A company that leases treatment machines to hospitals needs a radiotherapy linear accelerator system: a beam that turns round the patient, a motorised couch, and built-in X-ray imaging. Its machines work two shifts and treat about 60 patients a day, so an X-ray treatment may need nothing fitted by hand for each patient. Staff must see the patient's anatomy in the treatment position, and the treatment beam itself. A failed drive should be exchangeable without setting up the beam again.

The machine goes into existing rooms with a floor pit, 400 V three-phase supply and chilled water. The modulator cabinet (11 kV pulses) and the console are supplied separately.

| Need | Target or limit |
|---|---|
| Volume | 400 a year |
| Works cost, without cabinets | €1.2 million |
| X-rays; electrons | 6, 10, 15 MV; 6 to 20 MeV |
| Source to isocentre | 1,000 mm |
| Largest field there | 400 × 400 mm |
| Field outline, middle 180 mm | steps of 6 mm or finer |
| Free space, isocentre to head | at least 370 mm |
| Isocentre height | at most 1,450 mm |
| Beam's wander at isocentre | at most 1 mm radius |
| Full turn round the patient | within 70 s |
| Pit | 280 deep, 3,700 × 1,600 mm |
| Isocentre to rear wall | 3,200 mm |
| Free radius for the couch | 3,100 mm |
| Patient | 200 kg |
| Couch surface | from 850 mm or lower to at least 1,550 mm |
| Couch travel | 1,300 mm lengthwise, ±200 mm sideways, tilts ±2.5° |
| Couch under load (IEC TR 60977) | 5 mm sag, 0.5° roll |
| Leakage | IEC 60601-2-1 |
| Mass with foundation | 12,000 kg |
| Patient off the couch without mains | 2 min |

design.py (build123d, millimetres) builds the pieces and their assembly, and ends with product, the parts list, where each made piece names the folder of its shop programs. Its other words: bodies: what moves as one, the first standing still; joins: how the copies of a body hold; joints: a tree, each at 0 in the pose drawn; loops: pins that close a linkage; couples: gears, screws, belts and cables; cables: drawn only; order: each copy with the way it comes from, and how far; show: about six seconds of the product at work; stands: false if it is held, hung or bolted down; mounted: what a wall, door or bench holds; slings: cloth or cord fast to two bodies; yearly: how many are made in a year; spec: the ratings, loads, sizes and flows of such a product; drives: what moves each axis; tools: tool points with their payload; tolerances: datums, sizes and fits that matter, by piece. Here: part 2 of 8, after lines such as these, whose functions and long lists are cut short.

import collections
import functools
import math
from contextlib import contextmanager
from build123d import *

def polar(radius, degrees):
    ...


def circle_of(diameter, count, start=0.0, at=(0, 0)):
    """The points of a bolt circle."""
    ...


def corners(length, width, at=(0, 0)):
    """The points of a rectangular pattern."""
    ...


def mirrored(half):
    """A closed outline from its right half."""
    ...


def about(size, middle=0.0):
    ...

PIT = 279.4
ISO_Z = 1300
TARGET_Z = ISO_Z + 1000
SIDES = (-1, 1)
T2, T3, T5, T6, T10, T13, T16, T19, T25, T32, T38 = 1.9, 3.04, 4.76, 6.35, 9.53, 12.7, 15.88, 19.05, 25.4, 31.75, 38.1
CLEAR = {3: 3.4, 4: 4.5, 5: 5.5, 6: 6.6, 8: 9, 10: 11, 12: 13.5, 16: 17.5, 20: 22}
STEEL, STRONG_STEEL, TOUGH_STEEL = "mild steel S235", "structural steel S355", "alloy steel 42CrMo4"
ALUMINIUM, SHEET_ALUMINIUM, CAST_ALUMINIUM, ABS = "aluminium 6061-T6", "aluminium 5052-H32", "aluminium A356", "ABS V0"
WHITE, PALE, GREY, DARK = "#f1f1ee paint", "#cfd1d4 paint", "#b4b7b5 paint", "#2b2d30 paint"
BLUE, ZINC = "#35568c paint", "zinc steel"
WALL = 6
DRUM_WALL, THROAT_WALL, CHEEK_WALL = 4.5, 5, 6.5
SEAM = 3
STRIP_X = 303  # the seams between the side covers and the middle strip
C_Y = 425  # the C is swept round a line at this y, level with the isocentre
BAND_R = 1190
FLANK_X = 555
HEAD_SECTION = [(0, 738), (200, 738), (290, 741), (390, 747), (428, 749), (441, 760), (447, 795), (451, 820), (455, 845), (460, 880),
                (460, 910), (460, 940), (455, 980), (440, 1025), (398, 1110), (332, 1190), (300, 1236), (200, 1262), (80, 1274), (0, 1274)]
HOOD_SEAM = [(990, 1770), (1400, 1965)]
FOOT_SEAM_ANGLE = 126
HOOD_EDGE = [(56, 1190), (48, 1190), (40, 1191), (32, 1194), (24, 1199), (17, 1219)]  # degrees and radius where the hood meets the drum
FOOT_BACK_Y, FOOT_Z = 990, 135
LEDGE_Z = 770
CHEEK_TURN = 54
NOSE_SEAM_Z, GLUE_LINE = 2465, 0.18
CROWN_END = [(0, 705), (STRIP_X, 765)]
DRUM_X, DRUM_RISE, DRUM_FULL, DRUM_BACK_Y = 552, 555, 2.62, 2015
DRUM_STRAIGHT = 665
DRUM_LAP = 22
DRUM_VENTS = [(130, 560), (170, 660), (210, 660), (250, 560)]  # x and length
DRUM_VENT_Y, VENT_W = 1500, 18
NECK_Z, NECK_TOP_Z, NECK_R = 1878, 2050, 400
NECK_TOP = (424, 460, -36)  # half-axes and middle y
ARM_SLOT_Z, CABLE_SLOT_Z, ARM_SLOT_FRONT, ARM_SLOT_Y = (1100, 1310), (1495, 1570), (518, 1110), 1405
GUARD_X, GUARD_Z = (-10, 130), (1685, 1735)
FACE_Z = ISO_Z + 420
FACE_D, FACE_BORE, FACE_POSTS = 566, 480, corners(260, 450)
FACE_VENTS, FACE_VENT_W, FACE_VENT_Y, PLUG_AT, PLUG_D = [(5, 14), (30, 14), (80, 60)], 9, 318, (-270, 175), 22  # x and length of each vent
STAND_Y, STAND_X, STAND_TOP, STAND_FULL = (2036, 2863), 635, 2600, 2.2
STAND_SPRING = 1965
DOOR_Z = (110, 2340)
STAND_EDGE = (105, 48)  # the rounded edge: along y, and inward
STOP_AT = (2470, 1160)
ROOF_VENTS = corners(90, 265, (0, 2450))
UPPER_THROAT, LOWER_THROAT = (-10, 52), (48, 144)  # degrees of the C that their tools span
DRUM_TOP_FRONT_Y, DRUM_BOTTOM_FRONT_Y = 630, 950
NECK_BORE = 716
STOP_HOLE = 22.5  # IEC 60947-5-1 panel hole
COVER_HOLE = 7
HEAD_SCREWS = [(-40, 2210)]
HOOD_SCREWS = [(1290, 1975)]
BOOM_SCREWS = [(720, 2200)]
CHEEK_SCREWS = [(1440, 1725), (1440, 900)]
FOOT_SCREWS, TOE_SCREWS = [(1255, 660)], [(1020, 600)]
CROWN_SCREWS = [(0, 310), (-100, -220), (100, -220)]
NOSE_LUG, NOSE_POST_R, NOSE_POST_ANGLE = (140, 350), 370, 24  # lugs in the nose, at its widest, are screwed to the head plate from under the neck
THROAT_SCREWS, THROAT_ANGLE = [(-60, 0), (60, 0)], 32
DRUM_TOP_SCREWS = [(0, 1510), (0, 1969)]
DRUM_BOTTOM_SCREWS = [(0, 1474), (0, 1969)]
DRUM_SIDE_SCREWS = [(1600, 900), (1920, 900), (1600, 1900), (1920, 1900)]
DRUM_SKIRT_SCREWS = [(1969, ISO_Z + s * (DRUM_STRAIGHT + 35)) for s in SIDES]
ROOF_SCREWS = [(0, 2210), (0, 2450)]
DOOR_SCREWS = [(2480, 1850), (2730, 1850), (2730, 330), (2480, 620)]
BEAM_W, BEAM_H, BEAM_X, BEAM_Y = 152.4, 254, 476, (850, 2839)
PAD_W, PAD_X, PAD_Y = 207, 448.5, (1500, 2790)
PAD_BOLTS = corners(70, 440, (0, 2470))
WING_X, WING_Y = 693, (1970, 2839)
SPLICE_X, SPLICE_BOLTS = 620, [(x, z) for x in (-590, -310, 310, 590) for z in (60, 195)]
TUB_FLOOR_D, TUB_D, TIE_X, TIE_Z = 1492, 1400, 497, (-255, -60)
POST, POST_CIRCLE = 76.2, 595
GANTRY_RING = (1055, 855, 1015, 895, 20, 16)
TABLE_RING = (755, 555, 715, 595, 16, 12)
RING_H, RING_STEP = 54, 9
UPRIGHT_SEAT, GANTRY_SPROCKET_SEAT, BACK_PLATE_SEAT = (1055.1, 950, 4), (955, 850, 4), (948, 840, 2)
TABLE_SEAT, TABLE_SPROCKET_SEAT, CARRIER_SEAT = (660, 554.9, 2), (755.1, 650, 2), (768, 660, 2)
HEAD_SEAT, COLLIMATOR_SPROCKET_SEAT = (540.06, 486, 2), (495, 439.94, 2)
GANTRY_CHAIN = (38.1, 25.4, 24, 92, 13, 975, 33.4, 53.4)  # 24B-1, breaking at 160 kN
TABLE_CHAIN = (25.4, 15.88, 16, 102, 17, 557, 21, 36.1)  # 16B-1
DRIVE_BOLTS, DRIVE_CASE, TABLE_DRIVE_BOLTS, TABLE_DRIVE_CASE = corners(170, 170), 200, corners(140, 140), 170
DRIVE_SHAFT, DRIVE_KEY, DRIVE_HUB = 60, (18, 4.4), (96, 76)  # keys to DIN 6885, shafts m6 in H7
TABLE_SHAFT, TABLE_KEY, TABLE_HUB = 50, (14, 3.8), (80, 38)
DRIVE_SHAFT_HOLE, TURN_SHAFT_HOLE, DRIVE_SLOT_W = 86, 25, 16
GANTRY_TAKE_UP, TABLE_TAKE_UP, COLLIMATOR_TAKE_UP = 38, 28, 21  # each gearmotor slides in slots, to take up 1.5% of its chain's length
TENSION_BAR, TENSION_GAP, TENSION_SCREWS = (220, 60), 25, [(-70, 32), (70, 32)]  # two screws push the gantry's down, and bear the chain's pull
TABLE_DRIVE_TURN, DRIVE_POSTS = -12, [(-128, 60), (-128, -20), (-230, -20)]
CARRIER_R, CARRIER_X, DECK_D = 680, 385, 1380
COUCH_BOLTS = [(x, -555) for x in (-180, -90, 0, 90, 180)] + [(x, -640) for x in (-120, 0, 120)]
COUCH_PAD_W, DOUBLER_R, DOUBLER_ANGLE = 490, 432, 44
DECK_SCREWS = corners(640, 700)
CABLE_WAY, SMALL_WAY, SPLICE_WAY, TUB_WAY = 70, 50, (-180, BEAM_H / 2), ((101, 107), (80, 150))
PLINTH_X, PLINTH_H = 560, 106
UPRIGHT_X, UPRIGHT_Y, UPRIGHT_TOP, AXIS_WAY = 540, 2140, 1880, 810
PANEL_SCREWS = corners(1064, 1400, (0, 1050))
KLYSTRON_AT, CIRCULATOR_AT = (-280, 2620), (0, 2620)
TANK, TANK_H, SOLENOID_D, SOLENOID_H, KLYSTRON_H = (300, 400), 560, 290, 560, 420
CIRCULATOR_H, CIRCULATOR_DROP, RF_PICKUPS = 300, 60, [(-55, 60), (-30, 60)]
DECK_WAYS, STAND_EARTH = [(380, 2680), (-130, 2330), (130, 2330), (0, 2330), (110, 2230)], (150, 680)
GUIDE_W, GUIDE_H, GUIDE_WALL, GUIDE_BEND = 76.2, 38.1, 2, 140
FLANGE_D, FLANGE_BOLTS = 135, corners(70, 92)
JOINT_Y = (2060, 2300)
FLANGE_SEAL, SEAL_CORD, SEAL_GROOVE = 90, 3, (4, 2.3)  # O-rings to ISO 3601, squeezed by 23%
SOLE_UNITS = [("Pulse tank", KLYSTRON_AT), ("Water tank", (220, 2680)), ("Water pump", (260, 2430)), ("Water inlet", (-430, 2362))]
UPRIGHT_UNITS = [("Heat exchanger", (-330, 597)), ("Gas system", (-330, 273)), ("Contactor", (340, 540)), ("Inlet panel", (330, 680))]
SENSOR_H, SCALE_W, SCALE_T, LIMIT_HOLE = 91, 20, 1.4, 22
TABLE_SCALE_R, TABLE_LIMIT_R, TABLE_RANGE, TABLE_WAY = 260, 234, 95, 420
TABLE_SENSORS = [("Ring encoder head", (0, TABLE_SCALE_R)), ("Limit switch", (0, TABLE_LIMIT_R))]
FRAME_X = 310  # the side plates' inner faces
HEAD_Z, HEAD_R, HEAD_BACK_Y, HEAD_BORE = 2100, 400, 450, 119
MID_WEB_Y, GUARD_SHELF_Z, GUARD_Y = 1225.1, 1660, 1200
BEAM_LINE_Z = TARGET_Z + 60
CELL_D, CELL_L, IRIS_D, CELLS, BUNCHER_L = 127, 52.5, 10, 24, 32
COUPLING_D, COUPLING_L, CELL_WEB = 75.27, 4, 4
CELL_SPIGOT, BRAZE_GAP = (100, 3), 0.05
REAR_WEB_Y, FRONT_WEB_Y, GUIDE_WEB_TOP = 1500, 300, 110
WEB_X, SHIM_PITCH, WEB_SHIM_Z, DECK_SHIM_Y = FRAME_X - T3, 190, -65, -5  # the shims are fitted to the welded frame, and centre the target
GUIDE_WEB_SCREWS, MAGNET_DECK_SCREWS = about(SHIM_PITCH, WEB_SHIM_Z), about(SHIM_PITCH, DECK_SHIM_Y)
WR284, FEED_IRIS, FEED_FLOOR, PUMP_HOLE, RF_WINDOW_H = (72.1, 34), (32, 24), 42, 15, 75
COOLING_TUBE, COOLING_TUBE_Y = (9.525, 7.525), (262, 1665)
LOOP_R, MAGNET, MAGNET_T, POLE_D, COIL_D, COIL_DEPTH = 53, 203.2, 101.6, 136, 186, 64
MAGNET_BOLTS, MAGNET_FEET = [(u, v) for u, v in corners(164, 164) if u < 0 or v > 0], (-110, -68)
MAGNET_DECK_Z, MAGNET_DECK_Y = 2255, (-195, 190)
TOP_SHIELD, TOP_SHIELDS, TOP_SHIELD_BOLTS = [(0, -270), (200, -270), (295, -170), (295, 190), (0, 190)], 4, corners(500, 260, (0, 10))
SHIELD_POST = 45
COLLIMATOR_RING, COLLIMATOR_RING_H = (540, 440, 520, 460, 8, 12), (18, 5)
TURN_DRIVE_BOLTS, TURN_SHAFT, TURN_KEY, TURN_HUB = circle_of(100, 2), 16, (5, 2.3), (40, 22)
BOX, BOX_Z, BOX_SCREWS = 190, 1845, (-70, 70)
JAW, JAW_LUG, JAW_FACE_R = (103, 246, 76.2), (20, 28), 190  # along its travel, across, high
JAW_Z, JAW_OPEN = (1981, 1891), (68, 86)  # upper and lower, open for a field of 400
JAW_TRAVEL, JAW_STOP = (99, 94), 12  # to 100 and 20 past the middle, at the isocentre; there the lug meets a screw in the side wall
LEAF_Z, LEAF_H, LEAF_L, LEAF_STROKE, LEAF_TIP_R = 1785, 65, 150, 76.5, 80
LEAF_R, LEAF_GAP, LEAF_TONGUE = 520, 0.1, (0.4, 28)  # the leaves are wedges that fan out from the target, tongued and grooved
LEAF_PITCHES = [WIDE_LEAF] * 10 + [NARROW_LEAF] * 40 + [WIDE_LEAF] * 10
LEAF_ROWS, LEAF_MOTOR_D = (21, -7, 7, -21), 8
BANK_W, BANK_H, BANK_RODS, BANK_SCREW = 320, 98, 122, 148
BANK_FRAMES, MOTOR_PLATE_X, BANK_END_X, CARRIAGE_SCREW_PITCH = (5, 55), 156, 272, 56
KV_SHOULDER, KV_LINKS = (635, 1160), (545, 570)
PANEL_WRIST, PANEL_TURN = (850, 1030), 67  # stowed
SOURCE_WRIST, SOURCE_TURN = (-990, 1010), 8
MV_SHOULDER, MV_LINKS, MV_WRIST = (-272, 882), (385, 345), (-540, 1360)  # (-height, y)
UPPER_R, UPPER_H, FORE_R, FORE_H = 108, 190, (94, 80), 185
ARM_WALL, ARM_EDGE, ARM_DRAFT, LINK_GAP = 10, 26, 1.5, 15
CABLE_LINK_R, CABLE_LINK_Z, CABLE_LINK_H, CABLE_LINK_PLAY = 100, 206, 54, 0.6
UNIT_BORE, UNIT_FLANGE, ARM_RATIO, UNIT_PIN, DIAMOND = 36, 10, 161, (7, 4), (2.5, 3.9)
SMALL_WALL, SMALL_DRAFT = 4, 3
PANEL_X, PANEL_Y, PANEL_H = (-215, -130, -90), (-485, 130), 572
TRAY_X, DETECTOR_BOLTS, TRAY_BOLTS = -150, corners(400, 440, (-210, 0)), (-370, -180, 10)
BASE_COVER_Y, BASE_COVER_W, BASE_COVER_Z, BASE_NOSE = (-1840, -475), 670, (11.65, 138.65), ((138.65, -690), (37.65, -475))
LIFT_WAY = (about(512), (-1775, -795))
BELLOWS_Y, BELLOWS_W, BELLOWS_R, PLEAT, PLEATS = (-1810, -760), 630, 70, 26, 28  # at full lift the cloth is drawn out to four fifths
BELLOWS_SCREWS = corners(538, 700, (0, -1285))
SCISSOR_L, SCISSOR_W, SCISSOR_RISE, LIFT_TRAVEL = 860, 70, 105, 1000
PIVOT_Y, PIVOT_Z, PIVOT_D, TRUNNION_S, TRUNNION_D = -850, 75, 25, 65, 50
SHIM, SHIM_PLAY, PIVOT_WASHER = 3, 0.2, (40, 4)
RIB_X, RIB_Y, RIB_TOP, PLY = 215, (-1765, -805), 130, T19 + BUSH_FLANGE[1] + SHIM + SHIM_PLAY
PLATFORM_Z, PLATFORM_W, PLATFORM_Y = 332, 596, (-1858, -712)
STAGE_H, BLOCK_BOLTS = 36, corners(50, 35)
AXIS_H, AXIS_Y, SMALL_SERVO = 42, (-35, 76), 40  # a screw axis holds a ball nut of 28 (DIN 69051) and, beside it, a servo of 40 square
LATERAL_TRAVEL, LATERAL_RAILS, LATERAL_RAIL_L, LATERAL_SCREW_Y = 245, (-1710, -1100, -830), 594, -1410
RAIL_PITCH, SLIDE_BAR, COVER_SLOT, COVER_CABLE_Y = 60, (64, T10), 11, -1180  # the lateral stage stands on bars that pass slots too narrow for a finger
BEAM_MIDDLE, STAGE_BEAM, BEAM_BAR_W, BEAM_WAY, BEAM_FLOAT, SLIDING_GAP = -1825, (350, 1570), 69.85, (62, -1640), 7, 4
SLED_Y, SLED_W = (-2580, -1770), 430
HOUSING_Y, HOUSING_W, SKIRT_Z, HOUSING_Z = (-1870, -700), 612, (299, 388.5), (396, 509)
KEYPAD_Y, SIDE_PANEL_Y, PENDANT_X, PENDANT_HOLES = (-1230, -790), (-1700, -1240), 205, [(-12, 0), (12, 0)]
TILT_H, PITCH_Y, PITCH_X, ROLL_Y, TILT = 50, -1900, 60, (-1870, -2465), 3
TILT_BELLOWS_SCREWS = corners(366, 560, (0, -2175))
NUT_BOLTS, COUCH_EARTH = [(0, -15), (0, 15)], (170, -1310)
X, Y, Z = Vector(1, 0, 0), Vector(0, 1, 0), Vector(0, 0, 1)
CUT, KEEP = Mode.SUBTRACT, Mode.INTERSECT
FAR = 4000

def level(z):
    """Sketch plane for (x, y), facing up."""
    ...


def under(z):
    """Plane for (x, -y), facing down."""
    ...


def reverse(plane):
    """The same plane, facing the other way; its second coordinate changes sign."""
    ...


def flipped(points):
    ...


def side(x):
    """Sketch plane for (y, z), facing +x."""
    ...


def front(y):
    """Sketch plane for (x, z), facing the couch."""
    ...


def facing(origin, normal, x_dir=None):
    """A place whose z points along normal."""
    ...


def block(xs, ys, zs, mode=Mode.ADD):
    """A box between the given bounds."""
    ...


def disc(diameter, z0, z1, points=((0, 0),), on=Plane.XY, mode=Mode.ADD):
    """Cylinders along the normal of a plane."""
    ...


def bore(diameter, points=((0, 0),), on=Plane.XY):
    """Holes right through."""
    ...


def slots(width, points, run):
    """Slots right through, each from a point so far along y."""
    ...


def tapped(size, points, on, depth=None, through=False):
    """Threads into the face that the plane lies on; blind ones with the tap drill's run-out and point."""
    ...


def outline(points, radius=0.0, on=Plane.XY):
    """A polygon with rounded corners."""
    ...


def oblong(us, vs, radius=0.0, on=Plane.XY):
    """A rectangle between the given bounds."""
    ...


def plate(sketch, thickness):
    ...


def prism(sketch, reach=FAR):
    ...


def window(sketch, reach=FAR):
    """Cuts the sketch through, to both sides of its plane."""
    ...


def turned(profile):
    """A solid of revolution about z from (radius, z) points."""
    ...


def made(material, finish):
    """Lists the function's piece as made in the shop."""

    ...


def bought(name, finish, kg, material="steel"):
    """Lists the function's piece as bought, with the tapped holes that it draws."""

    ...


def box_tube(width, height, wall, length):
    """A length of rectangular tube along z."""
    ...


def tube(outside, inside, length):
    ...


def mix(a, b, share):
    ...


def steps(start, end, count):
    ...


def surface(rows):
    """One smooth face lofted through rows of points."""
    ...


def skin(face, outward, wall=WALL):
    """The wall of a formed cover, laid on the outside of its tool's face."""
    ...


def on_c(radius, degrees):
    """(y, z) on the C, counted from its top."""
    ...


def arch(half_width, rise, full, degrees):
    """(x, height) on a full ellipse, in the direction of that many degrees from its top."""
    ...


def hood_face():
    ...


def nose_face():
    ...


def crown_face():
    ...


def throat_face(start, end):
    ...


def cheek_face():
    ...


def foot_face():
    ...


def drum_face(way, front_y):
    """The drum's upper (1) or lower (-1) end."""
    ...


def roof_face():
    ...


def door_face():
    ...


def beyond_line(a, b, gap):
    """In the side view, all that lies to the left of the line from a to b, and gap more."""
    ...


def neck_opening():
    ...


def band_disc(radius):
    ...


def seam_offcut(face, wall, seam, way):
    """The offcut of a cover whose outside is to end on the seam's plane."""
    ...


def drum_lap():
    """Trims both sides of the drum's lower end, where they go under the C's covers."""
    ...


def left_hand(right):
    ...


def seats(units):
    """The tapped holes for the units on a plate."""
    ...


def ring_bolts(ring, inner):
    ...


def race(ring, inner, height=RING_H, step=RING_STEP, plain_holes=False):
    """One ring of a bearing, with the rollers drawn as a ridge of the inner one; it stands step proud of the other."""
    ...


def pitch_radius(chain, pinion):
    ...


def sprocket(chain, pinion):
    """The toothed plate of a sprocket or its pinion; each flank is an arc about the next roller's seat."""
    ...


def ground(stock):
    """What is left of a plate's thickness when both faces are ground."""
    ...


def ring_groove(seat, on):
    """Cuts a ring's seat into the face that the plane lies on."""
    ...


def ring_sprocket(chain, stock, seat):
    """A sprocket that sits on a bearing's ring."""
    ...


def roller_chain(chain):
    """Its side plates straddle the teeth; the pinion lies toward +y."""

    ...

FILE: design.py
def keyed_pinion(chain, hub, shaft, key):
    with BuildPart() as part:
        sprocket(chain, True)
        disc(hub[0], 0, hub[1])
        bore(shaft)
        window(oblong((0, shaft / 2 + key[1]), about(key[0])))
    return part.part


def gearmotor(case, bolts, depth, motor, shaft):
    """A bevel-planetary reducer with servo motor, brake and encoder; its output face lies on z = 0."""
    with BuildPart() as part:
        extrude(oblong(about(case), about(case), 20), -depth, dir=Z)
        for diameter, start, end in ((motor, case / 2, 310), (motor - 14, 310, 370), (motor / 2 + 5, 370, 410)):
            disc(diameter, start, end, [(0, -100)], side(0))
        block((230, 290), (-95, 15 - motor / 2), (-125, -75))
        disc(1.2 * shaft, -80, 0, mode=CUT)
        tapped(12, bolts, level(0))
    return part.part


def output_shaft(diameter, key, shoulder, seat, screw, sunk):
    """A reducer's keyed output, ground j6, with a shoulder for the pinion and a thread for its end washer."""
    with BuildPart() as part:
        collar, radius, end = diameter * 0.6 - 0.03, diameter / 2 - 0.005, shoulder + seat - 0.3
        turned([(0, -sunk), (collar, -sunk), (collar, shoulder), (radius, shoulder), (radius, end - 0.5), (radius - 0.5, end), (0, end)])
        block((diameter / 4, diameter / 2 + key[1] - 0.3), about(key[0] - 0.02), (shoulder, end - 1))
        tapped(screw, [(0, 0)], level(end))
    return part.part


def stay(length, diameter=T16, screw=6):
    """A bar that is tapped at its upper end."""
    with BuildPart() as part:
        disc(diameter, 0, length)
        tapped(screw, [(0, 0)], level(length))
    return part.part


def waveguide(first, angle, last):
    """Up along z, round a bend toward +x, and on."""
    with BuildPart() as part:
        with BuildLine(Plane.XZ) as path:
            Line((0, 0), (0, first))
            bend = JernArc((0, first), (0, 1), GUIDE_BEND, -angle)
            end = polar(GUIDE_BEND, 180 - angle)
            PolarLine((GUIDE_BEND + end[0], first + end[1]), last, 90 - angle)
        with BuildSketch():
            Rectangle(GUIDE_H, GUIDE_W)
            Rectangle(GUIDE_H - 2 * GUIDE_WALL, GUIDE_W - 2 * GUIDE_WALL, mode=CUT)
        sweep(path=path.wire())
    return part.part


def seal_groove(seal, on):
    outside, (width, depth) = seal + 2 * SEAL_CORD + 0.2, SEAL_GROOVE
    add(tube(outside, outside - 2 * width, depth).moved(on.offset(-depth).location), mode=CUT)


def o_ring(seal):
    with BuildPart() as part:
        Torus((seal + SEAL_CORD) / 2, SEAL_CORD / 2)
    return part.part


def port(on, depth=20):
    """A bought unit's WR284 port, in the face that the plane lies on."""
    extrude(oblong(*map(about, WR284[::-1]), on=on), -depth, dir=on.z_dir, mode=CUT)
    seal_groove(FLANGE_SEAL, on)
    tapped(6, FLANGE_BOLTS, on)


def stand_panel(axis_hole):
    with BuildPart() as part:
        inset = STAND_EDGE[1] + WALL + SEAM
        with BuildSketch():
            with BuildLine():
                top = Spline(*((x, STAND_SPRING + h) for x, h in (arch(STAND_X - inset, STAND_TOP - STAND_SPRING - inset, STAND_FULL, a) for a in steps(-90, 90, 18))))
                skirt = [(STAND_X - inset, DOOR_Z[0] + 90), (STAND_X - inset - 34, DOOR_Z[0] - 2)]
                Polyline(top @ 1, *mirrored(skirt), top @ 0)
            make_face()
        extrude(amount=T3, dir=Z)
        bore(COVER_HOLE, PANEL_SCREWS)
        if axis_hole:
            bore(axis_hole, [(0, ISO_Z)])
    return part.part


def fanned(degrees, across=0.0, up=0.0):
    """Across a leaf bank, a point of the leaf that stands so many degrees off the beam."""
    cos, sin = polar(1, degrees)
    return ((LEAF_R - up) * sin + across * cos, TARGET_Z - LEAF_Z - (LEAF_R - up) * cos + across * sin)


def leaf_screw(row):
    """Where a leaf's screw lies in its section."""
    return (math.copysign(LEAF_TONGUE[0] / 2, LEAF_TONGUE[1] / 2 - abs(row)), row)


def fan_opening(across, up):
    """The section of a bank's leaves, with so much room at its sides and over and under it."""
    half, reach = sum(LEAF_PITCHES) / 2, LEAF_H / 2 + up
    with BuildSketch() as sketch:
        with BuildLine():
            low, high = (ThreePointArc(*(fanned(s * half, s * across, z) for s in (-1, 0, 1))) for z in (-reach, reach))
            Line(low @ 0, high @ 0)
            Line(low @ 1, high @ 1)
        make_face()
    return sketch.sketch


def elbow_of(shoulder, wrist, links, hand):
    """Where the elbow lies; hand 1 puts it to the left of the line from shoulder to wrist."""
    reach = math.dist(shoulder, wrist)
    spread = math.degrees(math.acos((links[0] ** 2 + reach**2 - links[1] ** 2) / (2 * links[0] * reach)))
    u, v = polar(links[0], heading(shoulder, wrist) + hand * spread)
    return (shoulder[0] + u, shoulder[1] + v)


def heading(a, b):
    return math.degrees(math.atan2(b[1] - a[1], b[0] - a[0]))


def link_outline(length, radii, inset=0.0, on=Plane.XY):
    near, far = (r - inset for r in radii)
    lean = math.degrees(math.acos((near - far) / length))
    (ax, ay), (bx, by) = polar(near, lean), polar(far, lean)
    with BuildSketch(on) as sketch:
        with BuildLine():
            ThreePointArc((ax, ay), (-near, 0), (ax, -ay))
            Line((ax, -ay), (length + bx, -by))
            ThreePointArc((length + bx, -by), (length + far, 0), (length + bx, by))
            Line((length + bx, by), (ax, ay))
        make_face()
    return sketch.sketch


def rim_screws(length, radii, shares=(0.03, 0.34, 0.66, 0.97)):
    """The screws that hold a link's plate on its casting."""
    near, far = (r - ARM_WALL / 2 - 0.3 for r in radii)
    along = [(share * length, s * (near + share * (far - near))) for share in shares for s in SIDES]
    return along + [(-near, 0), (length + far, 0)]


def link_body(length, radii, height, inset=0.0, below=0.0):
    """A link's drafted outer form, or the room inside it; it begins below its rim."""
    slope = math.tan(math.radians(ARM_DRAFT))
    with BuildPart() as part:
        extrude(link_outline(length, radii, inset - below * slope, level(-below)), height - inset + below, dir=Z)
        draft(part.faces().filter_by(Axis.Z, reverse=True), level(-below), ARM_DRAFT)
        fillet(part.faces().sort_by(Axis.Z)[-1].edges(), ARM_EDGE - inset)
    return part.part


def link_casting(length, radii, height, access, screws):
    with BuildPart() as part:
        add(link_body(length, radii, height))
        add(link_body(length, radii, height, ARM_WALL, 1), mode=CUT)
        if access:
            bore(access)
        tapped(5, flipped(screws), under(0))
    return part.part


def unit_bolts(unit, output, at=(0, 0)):
    return circle_of(unit[5], 6, 30, at) if output else circle_of(unit[1], 8, 22.5, at)


def output_seat(unit):
    """The holes by which a plate hangs on a joint unit's output."""
    bore(UNIT_BORE)
    bore(CLEAR[unit[6]], unit_bolts(unit, True))
    bore(UNIT_PIN[0], circle_of(unit[5], 2))


def case_seat(unit, at):
    bore(unit[3] + 1, [at])
    bore(unit[2], unit_bolts(unit, False, at))


def link_plate(length, radii, near, far):
    with BuildPart() as part:
        plate(link_outline(length, radii), T16)
        output_seat(near)
        case_seat(far, (length, 0))
        bore(CLEAR[5], rim_screws(length, radii))
    return part.part


def reducer_case(unit):
    flange, _, screw, spigot, output, _, _, _, ends = unit
    with BuildPart() as part:
        outside = [(spigot / 2 - 1, 8), (spigot / 2, 9), (spigot / 2, REACH), (flange / 2, REACH), (flange / 2, REACH + UNIT_FLANGE), (spigot / 2, REACH + UNIT_FLANGE)]
        turned([(output / 2, 8), *outside, (spigot / 2, ends[0]), (24, ends[0]), (24, 45), (output / 2, 45)])
        bore(CLEAR[screw], unit_bolts(unit, False))
    return part.part


def reducer_output(unit):
    """A round pin and a diamond pin locate the link on it, and its tube keeps the cables off the rotor."""
    pins = circle_of(unit[5], 2)
    with BuildPart() as part:
        disc(unit[4] - 0.1, 0, 44.95)
        disc(UNIT_PIN[0] - 0.02, -UNIT_PIN[1], 0, pins)
        chamfer(part.edges().group_by(Axis.Z)[0], 0.5)
        with BuildSketch():
            with Locations(pins[1]):
                Circle(UNIT_PIN[0])
            add(outline(shifted([polar(DIAMOND[k % 2], 90 * k) for k in range(4)], pins[1])), mode=CUT)
        extrude(amount=-UNIT_PIN[1], mode=CUT)
        disc(UNIT_BORE + 2, 0, unit[8][3] - 1)
        bore(UNIT_BORE)
        tapped(unit[6], unit_bolts(unit, True), under(0))
    return part.part


def motor_stator(unit):
    radius, (start, end) = unit[7] / 2, unit[8][:2]
    with BuildPart() as part:
        turned([(0.62 * radius + 0.5, start), (radius, start), (radius, end), (24, end), (24, end - 5), (0.62 * radius + 0.5, end - 5)])
        block((-radius - 14, -radius + 4), about(26), (end - 26, end - 4))
    return part.part


def motor_rotor(unit):
    radius, (start, end, _, top) = 0.31 * unit[7], unit[8]
    with BuildPart() as part:
        turned([(UNIT_BORE / 2 + 2, 45.5), (23.95, 45.5), (23.95, start + 3), (radius, start + 3), (radius, end - 8), (23.95, end - 8), (23.95, top - 1), (UNIT_BORE / 2 + 2, top - 1)])
    return part.part


def motor_end(unit, stage, shrink):
    """The brake (2) or the encoder (3) behind the motor."""
    with BuildPart() as part:
        disc(unit[7] - shrink, *unit[8][stage - 1 : stage + 1])
        bore(48)
    return part.part


def tray(ys, zs, rim, floor, corner, edge, inset=0.0, over=0.0, bevel=None):
    """The drafted body of a formed cover from its rim to its floor along x, inset from its outside and over longer than its rim; bevel: two points (x, y) of a slope."""
    way, slope, spare = math.copysign(1, floor - rim), math.tan(math.radians(SMALL_DRAFT)), 20
    with BuildPart() as part:
        less, start = inset - spare * slope, side(rim - way * spare)
        extrude(oblong(*((a + less, b - less) for a, b in (ys, zs)), on=start), abs(floor - rim) + spare - inset, dir=way * X)
        draft(part.faces().filter_by(Axis.X, reverse=True), start if way > 0 else reverse(start), SMALL_DRAFT)
        fillet([e for e in part.edges() if abs(e.tangent_at().X) > 0.9], corner - inset)
        if bevel:
            a, b = map(Vector, bevel)
            along = (b - a).normalized()
            out = Vector(along.Y, -along.X)
            window(outline([a - along * 50 - out * inset, b + along * 50 - out * inset, b + out * 200]))
        fillet([e for e in part.edges() if all(abs(v.X - start.origin.X) > 1 for v in e.vertices())], edge - inset)
        split(bisect_by=side(rim - way * over), keep=Keep.TOP if way > 0 else Keep.BOTTOM)
    return part.part


def hollow(body, wall=SMALL_WALL):
    add(body(0, 0))
    add(body(wall, 10), mode=CUT)


def cylinder_length(rise):
    """From trunnion to trunnion, when each stage of the scissor is this high."""
    share = 1 - 2 * TRUNNION_S / SCISSOR_L
    return math.hypot(share * math.sqrt(SCISSOR_L**2 - rise**2), (1 + share) * rise)


def shifted(points, at, quarter=False):
    """A pattern moved to a place, and turned by a quarter if so asked."""
    return [(at[0] - v, at[1] + u) if quarter else (at[0] + u, at[1] + v) for u, v in points]


def rail_screws(length):
    count = (length - 30) // RAIL_PITCH
    return [(u, 0) for u in steps(*about(count * RAIL_PITCH), count)]


def axis_screws(travel):
    return corners(travel + 40, 56)


def rail(length):
    """A size 25 profile rail along x."""
    with BuildPart() as part:
        extrude(outline(mirrored([(11.5, 0), (11.5, 8), (8.5, 11), (8.5, 14), (11.5, 17), (11.5, 22)]), on=side(-length / 2)), length, dir=X)
        bore(CLEAR[6], rail_screws(length))
        disc(11, 13, 22, rail_screws(length), mode=CUT)
    return part.part


def axis_housing(travel):
    """A closed case round a ball screw and its motor; the nut's two ribs pass through sealed slots in its top."""
    end = travel / 2 + 25
    with BuildPart() as part:
        block(about(2 * end + 40), AXIS_Y, (0, AXIS_H))
        block(about(2 * end), about(44.6), (3, AXIS_H - 3), CUT)
        for _, v in NUT_BOLTS:
            block(about(2 * end), about(9.6, v), (3, AXIS_H), CUT)
        disc(16.1, -end - 15, end + 15, [(0, AXIS_H / 2)], side(0), CUT)
        bore(5.8, axis_screws(travel))  # ISO 273 coarse
        disc(10, 3, AXIS_H, axis_screws(travel), mode=CUT)
    return part.part


def axis_screw(travel):
    with BuildPart() as part:
        disc(16, -travel / 2 - 39.95, travel / 2 + 39.95, [(0, AXIS_H / 2)], side(0))
    return part.part


def axis_nut(height):
    with BuildPart() as part:
        block(about(50), about(44), (3.5, AXIS_H - 3.5))
        for _, v in NUT_BOLTS:
            block(about(50), about(9, v), (3.5, height))
        bore(16.1, [(0, AXIS_H / 2)], side(0))
        tapped(5, NUT_BOLTS, level(height), 14)
    return part.part


def pleat(xs, ys, radius, inset, z):
    return oblong((xs[0] + inset, xs[1] - inset), (ys[0] + inset, ys[1] - inset), radius - inset, level(z))


def bellows(xs, ys, radius, height, pleats, depth, way, screws):
    """Pleats on their lower frame."""

    def stack(inset):
        with BuildPart() as solid:
            for k, z in enumerate(steps(3, height - 8, 2 * pleats)):
                add(pleat(xs, ys, radius, inset + depth * (1 - k % 2), z).face())
            loft(ruled=True)
        return solid.part

    with BuildPart() as part:
        add(stack(0))
        add(stack(5), mode=CUT)
        plate(pleat(xs, ys, radius, depth - 3, 0), 3)
        window(oblong(*way, 25))
        disc(CLEAR[6], 0, 3, screws, mode=CUT)
    return part.part


def bellows_frame(xs, ys, radius, height, pleats, depth, way, screws):
    with BuildPart() as part:
        plate(pleat(xs, ys, radius, depth - 3, height - 8), 8)
        window(oblong(*way, 25))
        tapped(6, screws, level(height), 8, through=True)
    return part.part


def upright_tray(width, ys, rim, floor, corner, edge, inset, over, bevel=None):
    """A tray that is drawn along z."""
    with BuildPart() as part:
        add(tray(ys, about(width), rim, floor, corner, edge, inset, over, bevel), rotation=(0, -90, 0))
    return part.part


HOOD_SEAM_WAY = (Vector(0, *HOOD_SEAM[1]) - Vector(0, *HOOD_SEAM[0])).normalized()
DRUM_TRIM_WAY = Vector(1, -1, -1)
CHEEK_PULL, CHEEK_INWARD = Vector(polar(1, CHEEK_TURN - 90)), Vector(polar(1, CHEEK_TURN + 180))
FOOT_SEAM_WAY = Vector(0, *polar(1, 90 - FOOT_SEAM_ANGLE))
NECK_SCREWS = circle_of(750, 4, 45)
THROAT_SEAT = Plane((0, *on_c(738, THROAT_ANGLE)), X, (0, -math.sin(math.radians(THROAT_ANGLE)), -math.cos(math.radians(THROAT_ANGLE))))

FLOOR_Z = T13 - PIT
BEAM_Z = BEAM_H / 2 - PIT
DECK_Z = -T16 - 0.27
CARRIER_Z = DECK_Z - T38
SPACER_Z = CARRIER_Z + CARRIER_SEAT[2] - ground(T19)
TABLE_SPROCKET_Z = SPACER_Z - TABLE_CHAIN[2]
TABLE_RING_TOP = SPACER_Z - ground(T19) + TABLE_SPROCKET_SEAT[2]
TABLE_RING_Z = TABLE_RING_TOP - RING_H - RING_STEP
POST_TOP = TABLE_RING_Z + TABLE_SEAT[2] - T25
TABLE_DRIVE_Z = TABLE_SPROCKET_Z - 22 - T13
UPRIGHT_BACK_Y = UPRIGHT_Y + T38
GANTRY_RING_Y = UPRIGHT_Y + UPRIGHT_SEAT[2]
SPROCKET_Y = GANTRY_RING_Y - RING_H - RING_STEP + GANTRY_SPROCKET_SEAT[2]
HUB_Y = SPROCKET_Y - ground(T25)
SERVICE_LOCK = circle_of(2 * pitch_radius(GANTRY_CHAIN, False), GANTRY_CHAIN[3])[-15]  # a bolt here enters a tooth gap, while chain or drive is changed
GANTRY_SHOULDER = UPRIGHT_BACK_Y - HUB_Y - DRIVE_HUB[1]
TENSION_BAR_Z = ISO_Z - GANTRY_CHAIN[5] + DRIVE_CASE / 2 + TENSION_GAP
KLYSTRON_TOP = T19 + TANK_H + SOLENOID_H + KLYSTRON_H
STAND_DECK_Z = UPRIGHT_TOP + T6
KLYSTRON_RUN = (STAND_DECK_Z + CIRCULATOR_H + 80 - KLYSTRON_TOP, 180, 80)
STAND_RUN = (STAND_DECK_Z - CIRCULATOR_DROP - ISO_Z - GUIDE_BEND, 90, CIRCULATOR_AT[1] - JOINT_Y[1] - GUIDE_BEND)

BACK_PLATE_Y = HUB_Y - 2 * ground(T38) + BACK_PLATE_SEAT[2] - T38
GUIDE_Y = REAR_WEB_Y + T19
CAVITY_Z = COUPLING_L + CELL_WEB - CELL_SPIGOT[1]  # a cavity's floor, over its cell's shoulder
IRIS_SEAT = CELL_SPIGOT[1] + CELL_WEB
FEED_Z = (CAVITY_Z + CELL_L - IRIS_SEAT) / 2
GUIDE_FRONT_Y, GUIDE_BACK_Y = GUIDE_Y - CELLS * CELL_L, GUIDE_Y + 2 * CELL_L + BUNCHER_L
COUPLER_Y = GUIDE_Y + CELL_L + FEED_Z
RF_PORT_Z = BEAM_LINE_Z - CELL_D / 2 - RF_WINDOW_H
RF_PORT = facing((0, COUPLER_Y, RF_PORT_Z), -Z, Y)
COOLING_TUBES = circle_of(CELL_D + COOLING_TUBE[0], 2)
GANTRY_RUN = (JOINT_Y[0] - COUPLER_Y - GUIDE_BEND, 90, RF_PORT_Z - ISO_Z - GUIDE_BEND)
LOOP_AT = (-LOOP_R, BEAM_LINE_Z + LOOP_R)
CHAMBER_NECK_Y = LOOP_AT[0] + MAGNET / 2 + 10
DECK_TOP = MAGNET_DECK_Z + T25
RISER_H = LOOP_AT[1] - MAGNET / 2 - DECK_TOP
SHIELD_TOP = DECK_TOP + SHIELD_POST + TOP_SHIELDS * T38
DECK_DOWEL_AT = (DECK_SHIM_Y, MAGNET_DECK_Z + T25 / 2)
SIDE_PLATE_SCREWS = [(REAR_WEB_Y + T19 / 2, BEAM_LINE_Z + z) for z in GUIDE_WEB_SCREWS]
BOOM_PLATE_SCREWS = [(FRONT_WEB_Y + T19 / 2, BEAM_LINE_Z + z) for z in GUIDE_WEB_SCREWS] + [(y, MAGNET_DECK_Z + T25 / 2) for y in MAGNET_DECK_SCREWS]
GUARD_UNITS = [("Laser guard", (sum(GUARD_X) / 2, GUARD_Y))]

POLE_GAP, HOOD_ROOF_Z = ground(T16), LOOP_AT[1] + MAGNET / 2 + 4
COIL_FACE_X = POLE_GAP / 2 + 2
MAGNET_SEATS = [(s * (POLE_GAP / 2 + MAGNET_T - 15), y) for s in SIDES for y in MAGNET_FEET]

HEAD_UNDER = HEAD_Z - T38
COLLIMATOR_RING_Z = HEAD_UNDER + HEAD_SEAT[2]
TOP_PLATE_Z = COLLIMATOR_RING_Z - sum(COLLIMATOR_RING_H) + COLLIMATOR_SPROCKET_SEAT[2] - ground(T13)
TURN_SHOULDER = HEAD_Z - TOP_PLATE_Z - TURN_HUB[1]
MLC_Z = BOX_Z - T10
WALL_SCREWS = [(u, s * (BOX + T13 / 2)) for u in BOX_SCREWS for s in SIDES] + [(s * (BOX + T13 / 2), u) for u in BOX_SCREWS for s in SIDES]
END_SCREWS, COMB_SCREWS = corners(2 * BANK_END_X + T13, 320), corners(2 * BANK_RODS, 56)
LEAF_ANGLES = [sum(LEAF_PITCHES[:k]) + pitch / 2 - sum(LEAF_PITCHES) / 2 for k, pitch in enumerate(LEAF_PITCHES)]
LEAF_SCREWS = [fanned(angle, *leaf_screw(LEAF_ROWS[k % 4])) for k, angle in enumerate(LEAF_ANGLES)]
FACE_POST_Z = FACE_Z + T6 + WALL
BOARD_Z = sum(JAW_Z) / 2
WALL_UNITS = [("Collimator distributor", (0, BOARD_Z))]
JAW_STOPS = [(travel + JAW_STOP / 2 + JAW_LUG[0] - JAW[0] - start, z) for start, travel, z in zip(JAW_OPEN, JAW_TRAVEL, JAW_Z)]

CARRIAGE_SCREWS = [(x, z) for x in (*(x + T13 / 2 for x in BANK_FRAMES), MOTOR_PLATE_X + T10 / 2) for z in about(CARRIAGE_SCREW_PITCH)]

REACH = T16 + LINK_GAP  # from a joint unit's output to its flange
UPPER_RADII = (UPPER_R, UPPER_R)
CABLE_LINK_RADII = (CABLE_LINK_R, CABLE_LINK_R)
CABLE_LINK_SCREWS = rim_screws(KV_LINKS[0], CABLE_LINK_RADII, (0.24, 0.42, 0.75))[1:5]
CAP_SCREWS = circle_of(116, 3)
KV_FRAME, MV_FRAME = level(ISO_Z), Plane((0, 0, 0), -Z, X)
SOURCE_NOTCH_Z = (-T25 - 56, 5)
SOURCE_SHOULDER = (-KV_SHOULDER[0], KV_SHOULDER[1])

ARMS = {  # shoulder, wrist, links, the elbow's hand, the wrist's turn, and the three ranges from the stowed pose
    "panel": (KV_SHOULDER, PANEL_WRIST, KV_LINKS, 1, PANEL_TURN, ((-125, 0), (0, 135), (-84, 20))),
    "source": (SOURCE_SHOULDER, SOURCE_WRIST, KV_LINKS, -1, SOURCE_TURN, ((0, 100), (-90, 0), (-40, 10))),
    "mv": (MV_SHOULDER, MV_WRIST, MV_LINKS, -1, 0, ((0, 180), (-100, 55), (-140, 10))),
}

PANEL_RIM_Z = PANEL_H / 2 - 0.45
TRAY_HALF = round(PANEL_H / 2 - SMALL_WALL - (PANEL_X[1] - TRAY_X) * math.tan(math.radians(SMALL_DRAFT)), 1)

BASE_Z = DECK_Z + 2 * T13
SCISSOR_ANGLE = math.degrees(math.asin(SCISSOR_RISE / SCISSOR_L))
SCISSOR_SPAN = math.sqrt(SCISSOR_L**2 - SCISSOR_RISE**2)
ROLLER_TRAVEL = SCISSOR_SPAN - math.sqrt(SCISSOR_L**2 - (SCISSOR_RISE + LIFT_TRAVEL / 2) ** 2)
OUTER_SHIM_X = RIB_X - SHIM - SHIM_PLAY
LATERAL_Z = PLATFORM_Z + T13 + STAGE_H + T16
STAGE_BEAM_Z = LATERAL_Z + T13 + STAGE_H
BEAM_WEB_Z, BEAM_UNDER = STAGE_BEAM_Z + (T32 - T10) / 2, LATERAL_Z + T13 + BEAM_FLOAT
BEAM_BAR_X = STAGE_BEAM[0] / 2 - T19 - BEAM_BAR_W / 2
SAFETY_EDGE_SCREWS = [(s * BEAM_BAR_X, STAGE_BEAM_Z + T32 / 2) for s in SIDES]
SLED_Z = STAGE_BEAM_Z + T32 + STAGE_H
PITCH_Z = SLED_Z + T13 + TILT_H
ROLL_Z = PITCH_Z + T25 + TILT_H
TOP_Z = ROLL_Z + T16
SKIRT_SCREWS = corners(360, 1090, (0, sum(HOUSING_Y) / 2))
SLIDE_BARS = [(0, y + v) for y in LATERAL_RAILS for _, v in BLOCK_BOLTS[:2]]
KEYPAD_SCREWS, SIDE_PANEL_SCREWS = ((start + 30, end - 30) for start, end in (KEYPAD_Y, SIDE_PANEL_Y))
PENDANT_SCREWS = [s * PENDANT_X + u for s in SIDES for u, _ in PENDANT_HOLES]
LIFT_BELLOWS = (about(BELLOWS_W), BELLOWS_Y, BELLOWS_R, PLATFORM_Z - BASE_COVER_Z[1], PLEATS, PLEAT, LIFT_WAY, BELLOWS_SCREWS)
TILT_BELLOWS = (about(SLED_W), SLED_Y, 50, ROLL_Z - SLED_Z - T13, 5, 14, (about(346), (SLED_Y[0] + 26, SLED_Y[1] - 22)), TILT_BELLOWS_SCREWS)
PITCH_PIVOTS, ROLL_PIVOTS = [(s * PITCH_X, PITCH_Y) for s in SIDES], [(0, y) for y in ROLL_Y]
LATERAL_UNITS, TRUNK_WAY, LEAD_Z = [("Couch node", (0, -1290))], (-150, -1290), 438

HOUSING_NOTCH_X, HOUSING_NOTCH_Z = about(STAGE_BEAM[0] + 2 * SLIDING_GAP), BEAM_UNDER - SLIDING_GAP
HOUSING_FIT = SMALL_WALL + 1.3  # the lateral plate's edge lies this far within the housing's rim
LATERAL_HALF, LATERAL_END = HOUSING_W / 2 - HOUSING_FIT, HOUSING_Y[0] + HOUSING_FIT

FRAME_OUT = FRAME_X + T19


@made(ABS, WHITE)
def make_hood_right():
    with BuildPart() as part:
        skin(hood_face(), X)
        bore(COVER_HOLE, HOOD_SCREWS + BOOM_SCREWS + HEAD_SCREWS, side(0))
        block((-FAR, STRIP_X + SEAM / 2), about(2 * FAR), (0, FAR), CUT)
        window(beyond_line(*HOOD_SEAM[::-1], SEAM / 2))
        neck_opening()
        with BuildSketch(side(0)):
            with BuildLine():
                edge = Spline(*(on_c(r, a) for a, r in HOOD_EDGE))
                Polyline(edge @ 1, edge @ 1 + 200 * (edge % 1), (C_Y, FAR), (FAR, FAR), (FAR, ISO_Z), edge @ 0)
            make_face()
        extrude(amount=FAR, both=True, mode=CUT)
    return part.part


@made(ABS, WHITE)
def make_hood_left():
    return left_hand(make_hood_right())


@made(ABS, WHITE)
def make_nose():
    with BuildPart() as part:
        skin(nose_face(), -Y)
        block(about(2 * STRIP_X - SEAM), about(FAR), (0, NOSE_SEAM_Z - GLUE_LINE), KEEP)
        neck_opening()
    return part.part


@made(ABS, WHITE)
def make_nose_lug():
    with BuildPart() as part:
        disc(2 * HEAD_SECTION[10][0] - GLUE_LINE, 0, WALL)
        block(about(NOSE_LUG[0]), (-FAR, -NOSE_LUG[1]), about(FAR), KEEP)
        bore(COVER_HOLE, [(0, -NOSE_POST_R)])
    return part.part


@made(ABS, WHITE)
def make_crown():
    with BuildPart() as part:
        skin(crown_face(), Z)
        block(about(2 * STRIP_X - SEAM), about(FAR), (0, FAR), KEEP)
        block(about(FAR), (-FAR, 0), (0, NOSE_SEAM_Z), CUT)
        with BuildSketch():
            with BuildLine():
                (_, middle), (x, y) = CROWN_END
                ThreePointArc((-x, y), (0, middle), (x, y))
                Polyline((x, y), (x, FAR), (-x, FAR), (-x, y))
            make_face()
        extrude(amount=FAR, both=True, mode=CUT)
        bore(COVER_HOLE, CROWN_SCREWS)
    return part.part


@made(ABS, WHITE)
def make_upper_throat():
    with BuildPart() as part:
        skin(throat_face(*UPPER_THROAT), -Z)
        block(about(2 * STRIP_X - SEAM), (0, HOOD_SEAM[0][0] - SEAM - 2), (0, FAR), KEEP)
        neck_opening()
        bore(COVER_HOLE, THROAT_SCREWS, THROAT_SEAT)
    return part.part


@made(ABS, WHITE)
def make_lower_throat():
    with BuildPart() as part:
        skin(throat_face(*LOWER_THROAT), -Y, THROAT_WALL)
        block(about(2 * STRIP_X - SEAM), about(FAR), (LEDGE_Z, HOOD_SEAM[0][1]), KEEP)
        window(oblong(GUARD_X, GUARD_Z, 8, front(0)))
        bore(COVER_HOLE, [(x, ISO_Z) for x, _ in THROAT_SCREWS], front(0))
    return part.part


def cheek_blank():
    """The C's flank with the shoulder fairing."""
    hood_seam = Plane((0, *HOOD_SEAM[0]), X, X.cross(HOOD_SEAM_WAY))
    foot_seam = Plane((0, C_Y, ISO_Z), X, FOOT_SEAM_WAY.cross(X))
    inside = cheek_face()
    wall = math.copysign(CHEEK_WALL, inside.normal_at().dot(CHEEK_PULL))
    outside = surface([[inside.position_at(u, v) + wall * inside.normal_at(u, v) for u in steps(0, 1, 168)] for v in steps(0, 1, 82)])
    beyond = lambda seam, way: seam_offcut(inside, CHEEK_WALL, seam.offset(-SEAM / 2), way)
    with BuildPart() as part:
        add(Solid(Shell([inside, outside, *map(Face.make_surface_from_curves, inside.edges(), outside.edges())])).fix())
        add(beyond(reverse(side(STRIP_X)), CHEEK_INWARD) & Solid.make_box(NECK_R, FAR, FAR), mode=CUT)
        for seam in (hood_seam, foot_seam):
            add(beyond(seam, CHEEK_PULL), mode=CUT)
        extrude(band_disc(BAND_R), FAR, both=True, mode=KEEP)
        bore(COVER_HOLE, CHEEK_SCREWS, side(0))
    return part.part


def arm_slot(heights, back_y):
    """Cuts a slot round the fairing's front and side, in the cheek as it is formed."""
    with BuildPart(mode=Mode.PRIVATE) as slot:
        extrude(oblong((0, 400), heights, 16, Plane(ARM_SLOT_FRONT, CHEEK_PULL, CHEEK_INWARD).offset(-500)), 700, dir=CHEEK_INWARD)
        extrude(oblong((back_y - 190, back_y), heights, 16, side(FLANK_X - 30)), 400, dir=X)
    add(slot.part, rotation=(0, 0, -CHEEK_TURN), mode=CUT)


@made(ABS, WHITE)
def make_cheek_right():
    with BuildPart() as part:
        add(cheek_blank(), rotation=(0, 0, -CHEEK_TURN))  # it leaves its tool along y
        arm_slot(ARM_SLOT_Z, ARM_SLOT_Y)
    return part.part


@made(ABS, WHITE)
def make_cheek_left():
    with BuildPart() as part:
        add(make_cheek_right())
        arm_slot(CABLE_SLOT_Z, ARM_SLOT_Y - 60)
    return left_hand(part.part)


@made(ABS, WHITE)
def make_foot_right():
    with BuildPart() as part:
        skin(foot_face(), X)
        block((STRIP_X + SEAM / 2, FAR), (0, FAR), (FOOT_Z, FAR), KEEP)
        window(beyond_line(on_c(0, 0), on_c(BAND_R, FOOT_SEAM_ANGLE), SEAM / 2))
        with BuildSketch(side(0)):
            with Locations((C_Y, ISO_Z)):
                Circle(BAND_R)
            Rectangle(2 * FOOT_BACK_Y, 2 * ISO_Z)
            fillet([v for v in vertices() if abs(v.X - FOOT_BACK_Y) < 1 and 0 < v.Y < ISO_Z], 60)
        extrude(amount=FAR, both=True, mode=KEEP)
        bore(COVER_HOLE, FOOT_SCREWS + TOE_SCREWS, side(0))
    return part.part


@made(ABS, WHITE)
def make_foot_left():
    return left_hand(make_foot_right())


@made(ABS, WHITE)
def make_drum_top():
    with BuildPart() as part:
        skin(drum_face(1, DRUM_TOP_FRONT_Y), Z, DRUM_WALL)
        block(about(FAR), (DRUM_TOP_FRONT_Y + 15, DRUM_BACK_Y), (ISO_Z + DRUM_STRAIGHT + SEAM / 2, FAR), KEEP)
        window(band_disc(BAND_R - DRUM_LAP))
        for s in SIDES:
            window(outline([(s * 160, DRUM_TOP_FRONT_Y), (s * 420, DRUM_TOP_FRONT_Y), (s * 420, DRUM_TOP_FRONT_Y + 100)]))
        with BuildSketch():
            for x, length in DRUM_VENTS:
                with Locations((-x, DRUM_VENT_Y), (x, DRUM_VENT_Y)):
                    SlotOverall(length, VENT_W, rotation=90)
        extrude(amount=FAR, both=True, mode=CUT)
        bore(COVER_HOLE, DRUM_TOP_SCREWS)
        bore(COVER_HOLE, DRUM_SKIRT_SCREWS[1:], side(0))
    return part.part


@made(ABS, WHITE)
def make_drum_bottom():
    with BuildPart() as part:
        skin(drum_face(-1, DRUM_BOTTOM_FRONT_Y), -Z, DRUM_WALL)
        block(about(FAR), (FOOT_BACK_Y - DRUM_LAP, DRUM_BACK_Y), (0, ISO_Z - DRUM_STRAIGHT - SEAM / 2), KEEP)
        drum_lap()
        bore(COVER_HOLE, DRUM_BOTTOM_SCREWS)
        bore(COVER_HOLE, DRUM_SKIRT_SCREWS[:1], side(0))
    return part.part


@made(ABS, WHITE)
def make_drum_side():
    with BuildPart() as part:
        plate(oblong((C_Y + 500, DRUM_BACK_Y), about(2 * DRUM_STRAIGHT - SEAM, ISO_Z)), WALL)
        bore(2 * (BAND_R - DRUM_LAP), [(C_Y, ISO_Z)])
        bore(COVER_HOLE, DRUM_SIDE_SCREWS)
    return part.part


def neck_body(inset, over=0):
    """The neck as a solid, inset from its outside, and over higher than its rim."""
    share = (NECK_TOP_Z + over - NECK_Z) / (NECK_TOP_Z - NECK_Z)
    with BuildPart() as part:
        for z, t in ((NECK_Z + inset, inset / (NECK_TOP_Z - NECK_Z)), (NECK_TOP_Z + over, share)):
            across, along, y = mix((NECK_R, NECK_R + 1, 0), NECK_TOP, t)
            with BuildSketch(level(z)), Locations((0, y + 0.07 * inset)):
                Ellipse(across - 1.01 * inset, along - 1.075 * inset)
        loft()
        fillet(part.edges().sort_by(Axis.Z)[0], 16 - inset)
    return part.part


@made(ABS, PALE)
def make_neck():
    with BuildPart() as part:
        add(neck_body(0))
        add(neck_body(WALL, 10), mode=CUT)
        bore(NECK_BORE)
        bore(COVER_HOLE, NECK_SCREWS)
    return part.part


def collimator_body(inset, over=0):
    bottom, top = FACE_Z + T6, NECK_Z - 6
    radius = lambda z: 378 + (z - bottom) * (NECK_R - 2 - 378) / (top - bottom) - inset
    with BuildPart() as part:
        turned([(0, bottom + inset), (radius(bottom + inset), bottom + inset), (radius(top + over), top + over), (0, top + over)])
        fillet(part.edges().filter_by(GeomType.CIRCLE).sort_by(Axis.Z)[0], 32 - inset)
    return part.part


@made(ABS, WHITE)
def make_collimator_cover():
    with BuildPart() as part:
        add(collimator_body(0))
        add(collimator_body(WALL, 10), mode=CUT)
        bore(FACE_BORE)
        bore(COVER_HOLE, FACE_POSTS)
        bore(PLUG_D, [PLUG_AT])
        with BuildSketch():
            for x, length in FACE_VENTS:
                with Locations((x, FACE_VENT_Y)):
                    SlotOverall(length, FACE_VENT_W)
        extrude(amount=FAR, mode=CUT)
    return part.part


@made(ABS, WHITE)
def make_stand_roof():
    with BuildPart() as part:
        skin(roof_face(), Z)
        block(about(FAR), STAND_Y, (DOOR_Z[1] + SEAM, FAR), KEEP)
        with BuildSketch(), Locations(*ROOF_VENTS):
            SlotOverall(230, VENT_W, rotation=90)
        extrude(amount=FAR, mode=CUT)
        bore(COVER_HOLE, ROOF_SCREWS)
    return part.part


@made(ABS, WHITE)
def make_stand_door_right():
    with BuildPart() as part:
        skin(door_face(), X)
        block((0, FAR), STAND_Y, DOOR_Z, KEEP)
        bore(STOP_HOLE, [STOP_AT], side(0))
        bore(COVER_HOLE, DOOR_SCREWS, side(0))
    return part.part


@made(ABS, WHITE)
def make_stand_door_left():
    return left_hand(make_stand_door_right())


# Base frame and turntable
@made(STEEL, GREY)
def make_base_beam():
    return box_tube(BEAM_W, BEAM_H, T6, BEAM_Y[1] - BEAM_Y[0])


@made(STEEL, GREY)
def make_cross_beam():
    return box_tube(BEAM_W, BEAM_H - 2 * T25, T6, 2 * BEAM_X - BEAM_W)


@made(STEEL, GREY)
def make_stand_pad():
    with BuildPart() as part:
        plate(oblong(about(PAD_W), PAD_Y, 5), T25)
        bore(20, PAD_BOLTS)
    return part.part


@made(STEEL, GREY)
def make_anchor_wing():
    with BuildPart() as part:
        plate(oblong(about(WING_X - BEAM_X - BEAM_W / 2), WING_Y), T13)
        bore(CLEAR[20], [(0, WING_Y[0] + 100), (0, WING_Y[1] - 100)])
    return part.part


def splice_plate(hole):
    with BuildPart() as part:
        plate(oblong(about(2 * SPLICE_X), (0, BEAM_H), 5), T19)
        bore(hole, SPLICE_BOLTS)
        bore(CABLE_WAY, [SPLICE_WAY])
    return part.part


@made(STEEL, GREY)
def make_beam_splice():
    return splice_plate(CLEAR[16])


@made(STEEL, GREY)
def make_tub_splice():
    return splice_plate(16)


@made(STEEL, GREY)
def make_tub_tie():
    with BuildPart() as part:
        plate(oblong(about(2 * TIE_X), (520, BEAM_Y[0] - 2 * T19)), T13)
        bore(TUB_D + 0.2)
    return part.part


@made(STEEL, GREY)
def make_tub_floor():  # in halves, for the cutting table
    with BuildPart() as part:
        disc(TUB_FLOOR_D, 0, T13)
        block((-FAR, 0), about(FAR), about(FAR), CUT)
        bore(POST_CIRCLE - 2 * POST)
        bore(CLEAR[16], [polar(723, a) for a in (-80, 0)])
    return part.part


def tub_wall(cable_way):
    with BuildPart() as part:
        add(tube(TUB_D, TUB_D - 2 * T6, -FLOOR_Z))
        block(about(FAR), (-FAR, 0), about(FAR), CUT)
        if cable_way:
            angles, (low, high) = TUB_WAY
            extrude(outline([(0, 0), *(polar(TUB_D, a) for a in angles)], on=level(low)), high - low, dir=Z, mode=CUT)
    return part.part


@made(STEEL, GREY)
def make_tub_front_wall():
    return tub_wall(False)


@made(STEEL, GREY)
def make_tub_back_wall():
    return tub_wall(True)


@made(STEEL, GREY)
def make_ring_post():
    return box_tube(POST, POST, T6, POST_TOP - FLOOR_Z)


@made(STEEL, GREY)
def make_ring_seat():
    with BuildPart() as part:
        add(tube(POST_CIRCLE + 110, TABLE_WAY, T25))
        ring_groove(TABLE_SEAT, level(T25))
        bore(CLEAR[6], circle_of(TABLE_WAY + 60, 4, 45))  # for clamping
        bore(16, ring_bolts(TABLE_RING, True))
        seats(TABLE_SENSORS)
    return part.part


@made(STEEL, GREY)
def make_drive_post():
    return stay(TABLE_DRIVE_Z - FLOOR_Z, T38, 12)


@made(STEEL, GREY)
def make_drive_shelf():
    with BuildPart() as part:
        plate(outline([(-260, -112), (112, -112), (112, 116), (-80, 116), (-260, 10)], 20), T13)
        slots(DRIVE_SHAFT_HOLE, [(0, 0)], TABLE_TAKE_UP)
        slots(DRIVE_SLOT_W, TABLE_DRIVE_BOLTS, TABLE_TAKE_UP)
        bore(CLEAR[12], DRIVE_POSTS)
    return part.part


@bought(TABLE_BEARING := "sealed four-point slewing ring 755 x 555 x 63", "steel", 34)
def make_turntable_inner_ring():
    return race(TABLE_RING, True, plain_holes=True)


@bought(TABLE_BEARING, "steel", 40)
def make_turntable_outer_ring():
    return race(TABLE_RING, False)


@bought(TABLE_DRIVE := "servo gearmotor 400 V 120 W, planetary reducer 700:1, brake 0.5 N m, encoder", DARK, 22)
def make_turntable_gearmotor():
    return gearmotor(TABLE_DRIVE_CASE, TABLE_DRIVE_BOLTS, 140, 70, TABLE_SHAFT)


@bought(TABLE_DRIVE, "steel", 2)
def make_turntable_drive_shaft():
    return output_shaft(TABLE_SHAFT, TABLE_KEY, TABLE_SPROCKET_Z - TABLE_DRIVE_Z, TABLE_HUB[1], 12, 80)


@made(TOUGH_STEEL, "blackened steel")
def make_drive_pinion():
    return keyed_pinion(GANTRY_CHAIN, DRIVE_HUB, DRIVE_SHAFT, DRIVE_KEY)


@made(TOUGH_STEEL, "blackened steel")
def make_turntable_pinion():
    return keyed_pinion(TABLE_CHAIN, TABLE_HUB, TABLE_SHAFT, TABLE_KEY)


@bought("clamping washer to DIN 6340, 35 x 13 x 5", "blackened steel", 0.03)
def make_drive_washer():
    return tube(35, 13, 5)


@bought("shaft end washer 76 x 13.5 x 4", ZINC, 0.14)
def make_pinion_washer():
    return tube(76, CLEAR[12], 4)


@made(STRONG_STEEL, ZINC)
def make_turntable_sprocket():
    with BuildPart() as part:
        ring_sprocket(TABLE_CHAIN, T19, TABLE_SPROCKET_SEAT)
        bore(CLEAR[6], circle_of(TABLE_RING[0] + 22, 4, 30))  # for clamping
        bore(TABLE_RING[2] - 50)
        bore(CLEAR[16], ring_bolts(TABLE_RING, False))
    return part.part


@made(STEEL, GREY)
def make_sprocket_spacer():
    with BuildPart() as part:
        add(tube(TABLE_RING[2] + 50, TABLE_RING[2] - 50, ground(T19)))
        bore(CLEAR[16], ring_bolts(TABLE_RING, False))
    return part.part


@bought("roller chain 16B-1, 112 links", "blackened steel", 7.7)
def make_turntable_chain():
    return roller_chain(TABLE_CHAIN)


@made(STRONG_STEEL, GREY)
def make_turntable_carrier():
    with BuildPart() as part:
        disc(2 * CARRIER_R, 0, T38)
        block(about(FAR), (0, FAR), about(FAR), CUT)
        disc(2 * TABLE_CHAIN[5] - 100, 0, T38)
        block(about(2 * CARRIER_X), (-FAR, CARRIER_X + 20), about(FAR), KEEP)
        bore(TABLE_WAY)
        ring_groove(CARRIER_SEAT, under(0))
        bore(LIMIT_HOLE, [polar(TABLE_LIMIT_R, 90 + s * (TABLE_RANGE + 1)) for s in SIDES])
        window(oblong(about(CABLE_WAY), (-535, 0), 30))
        bore(CLEAR[16], ring_bolts(TABLE_RING, False))
        disc(25, T38 - 24, T38, ring_bolts(TABLE_RING, False), mode=CUT)
        bore(16, COUCH_BOLTS)
        bore(6, DECK_SCREWS)
    return part.part


@made(STRONG_STEEL, GREY)
def make_carrier_doubler():
    """It doubles the carrier's thickness from the chain out to the couch's foot."""
    with BuildPart() as part:
        add(tube(2 * CARRIER_R - 20, 2 * DOUBLER_R, T38))
        add(prism(outline([(0, 0), *(polar(FAR, s * DOUBLER_ANGLE - 90) for s in SIDES)])), mode=KEEP)
        block(about(2 * CARRIER_X - 20), about(FAR), about(FAR), KEEP)
    return part.part


@made(ALUMINIUM, PALE)
def make_turntable_deck():  # in halves, for the cutting table
    with BuildPart() as part:
        disc(DECK_D, 0, T16)
        block((-FAR, 0.5), about(FAR), about(FAR), CUT)
        window(oblong(about(COUCH_PAD_W + 4), (-FAR, -453), 12))
        bore(COVER_HOLE, DECK_SCREWS)
    return part.part


# Stand
@made(STEEL, GREY)
def make_sole_plate():
    with BuildPart() as part:
        plate(oblong(about(2 * (PLINTH_X - T3)), (STAND_Y[0] + T3, STAND_Y[1] - T3)), T19)
        window(oblong((-300, 300), (2195, 2275), 30))
        bore(CLEAR[20], [(s * PAD_X + x, y) for s in SIDES for x, y in PAD_BOLTS])
        seats(SOLE_UNITS)
    return part.part


def plinth(length):
    with BuildPart() as part:
        plate(oblong(about(length), (0, PLINTH_H)), T3)
    return part.part


@made(STEEL, PALE)
def make_plinth_side():
    return plinth(STAND_Y[1] - STAND_Y[0])


@made(STEEL, PALE)
def make_plinth_end():
    return plinth(2 * (PLINTH_X - T3))


@made(STRONG_STEEL, GREY)
def make_upright():
    with BuildPart() as part:
        plate(oblong(about(2 * UPRIGHT_X), (T19, UPRIGHT_TOP)), T38)
        ring_groove(UPRIGHT_SEAT, Plane((0, ISO_Z, T38)))
        bore(AXIS_WAY, [(0, ISO_Z)])
        bore(CLEAR[6], corners(960, 960, (0, ISO_Z)))  # for clamping
        bore(6, [STAND_EARTH])
        bore(CLEAR[20], [(x, ISO_Z + z) for x, z in ring_bolts(GANTRY_RING, False)])
        slots(DRIVE_SHAFT_HOLE, [(0, ISO_Z - GANTRY_CHAIN[5])], -GANTRY_TAKE_UP)
        slots(CLEAR[12], shifted(DRIVE_BOLTS, (0, ISO_Z - GANTRY_CHAIN[5])), -GANTRY_TAKE_UP)
        bore(16, shifted([SERVICE_LOCK], (0, ISO_Z)))
        seats(UPRIGHT_UNITS)
    return part.part
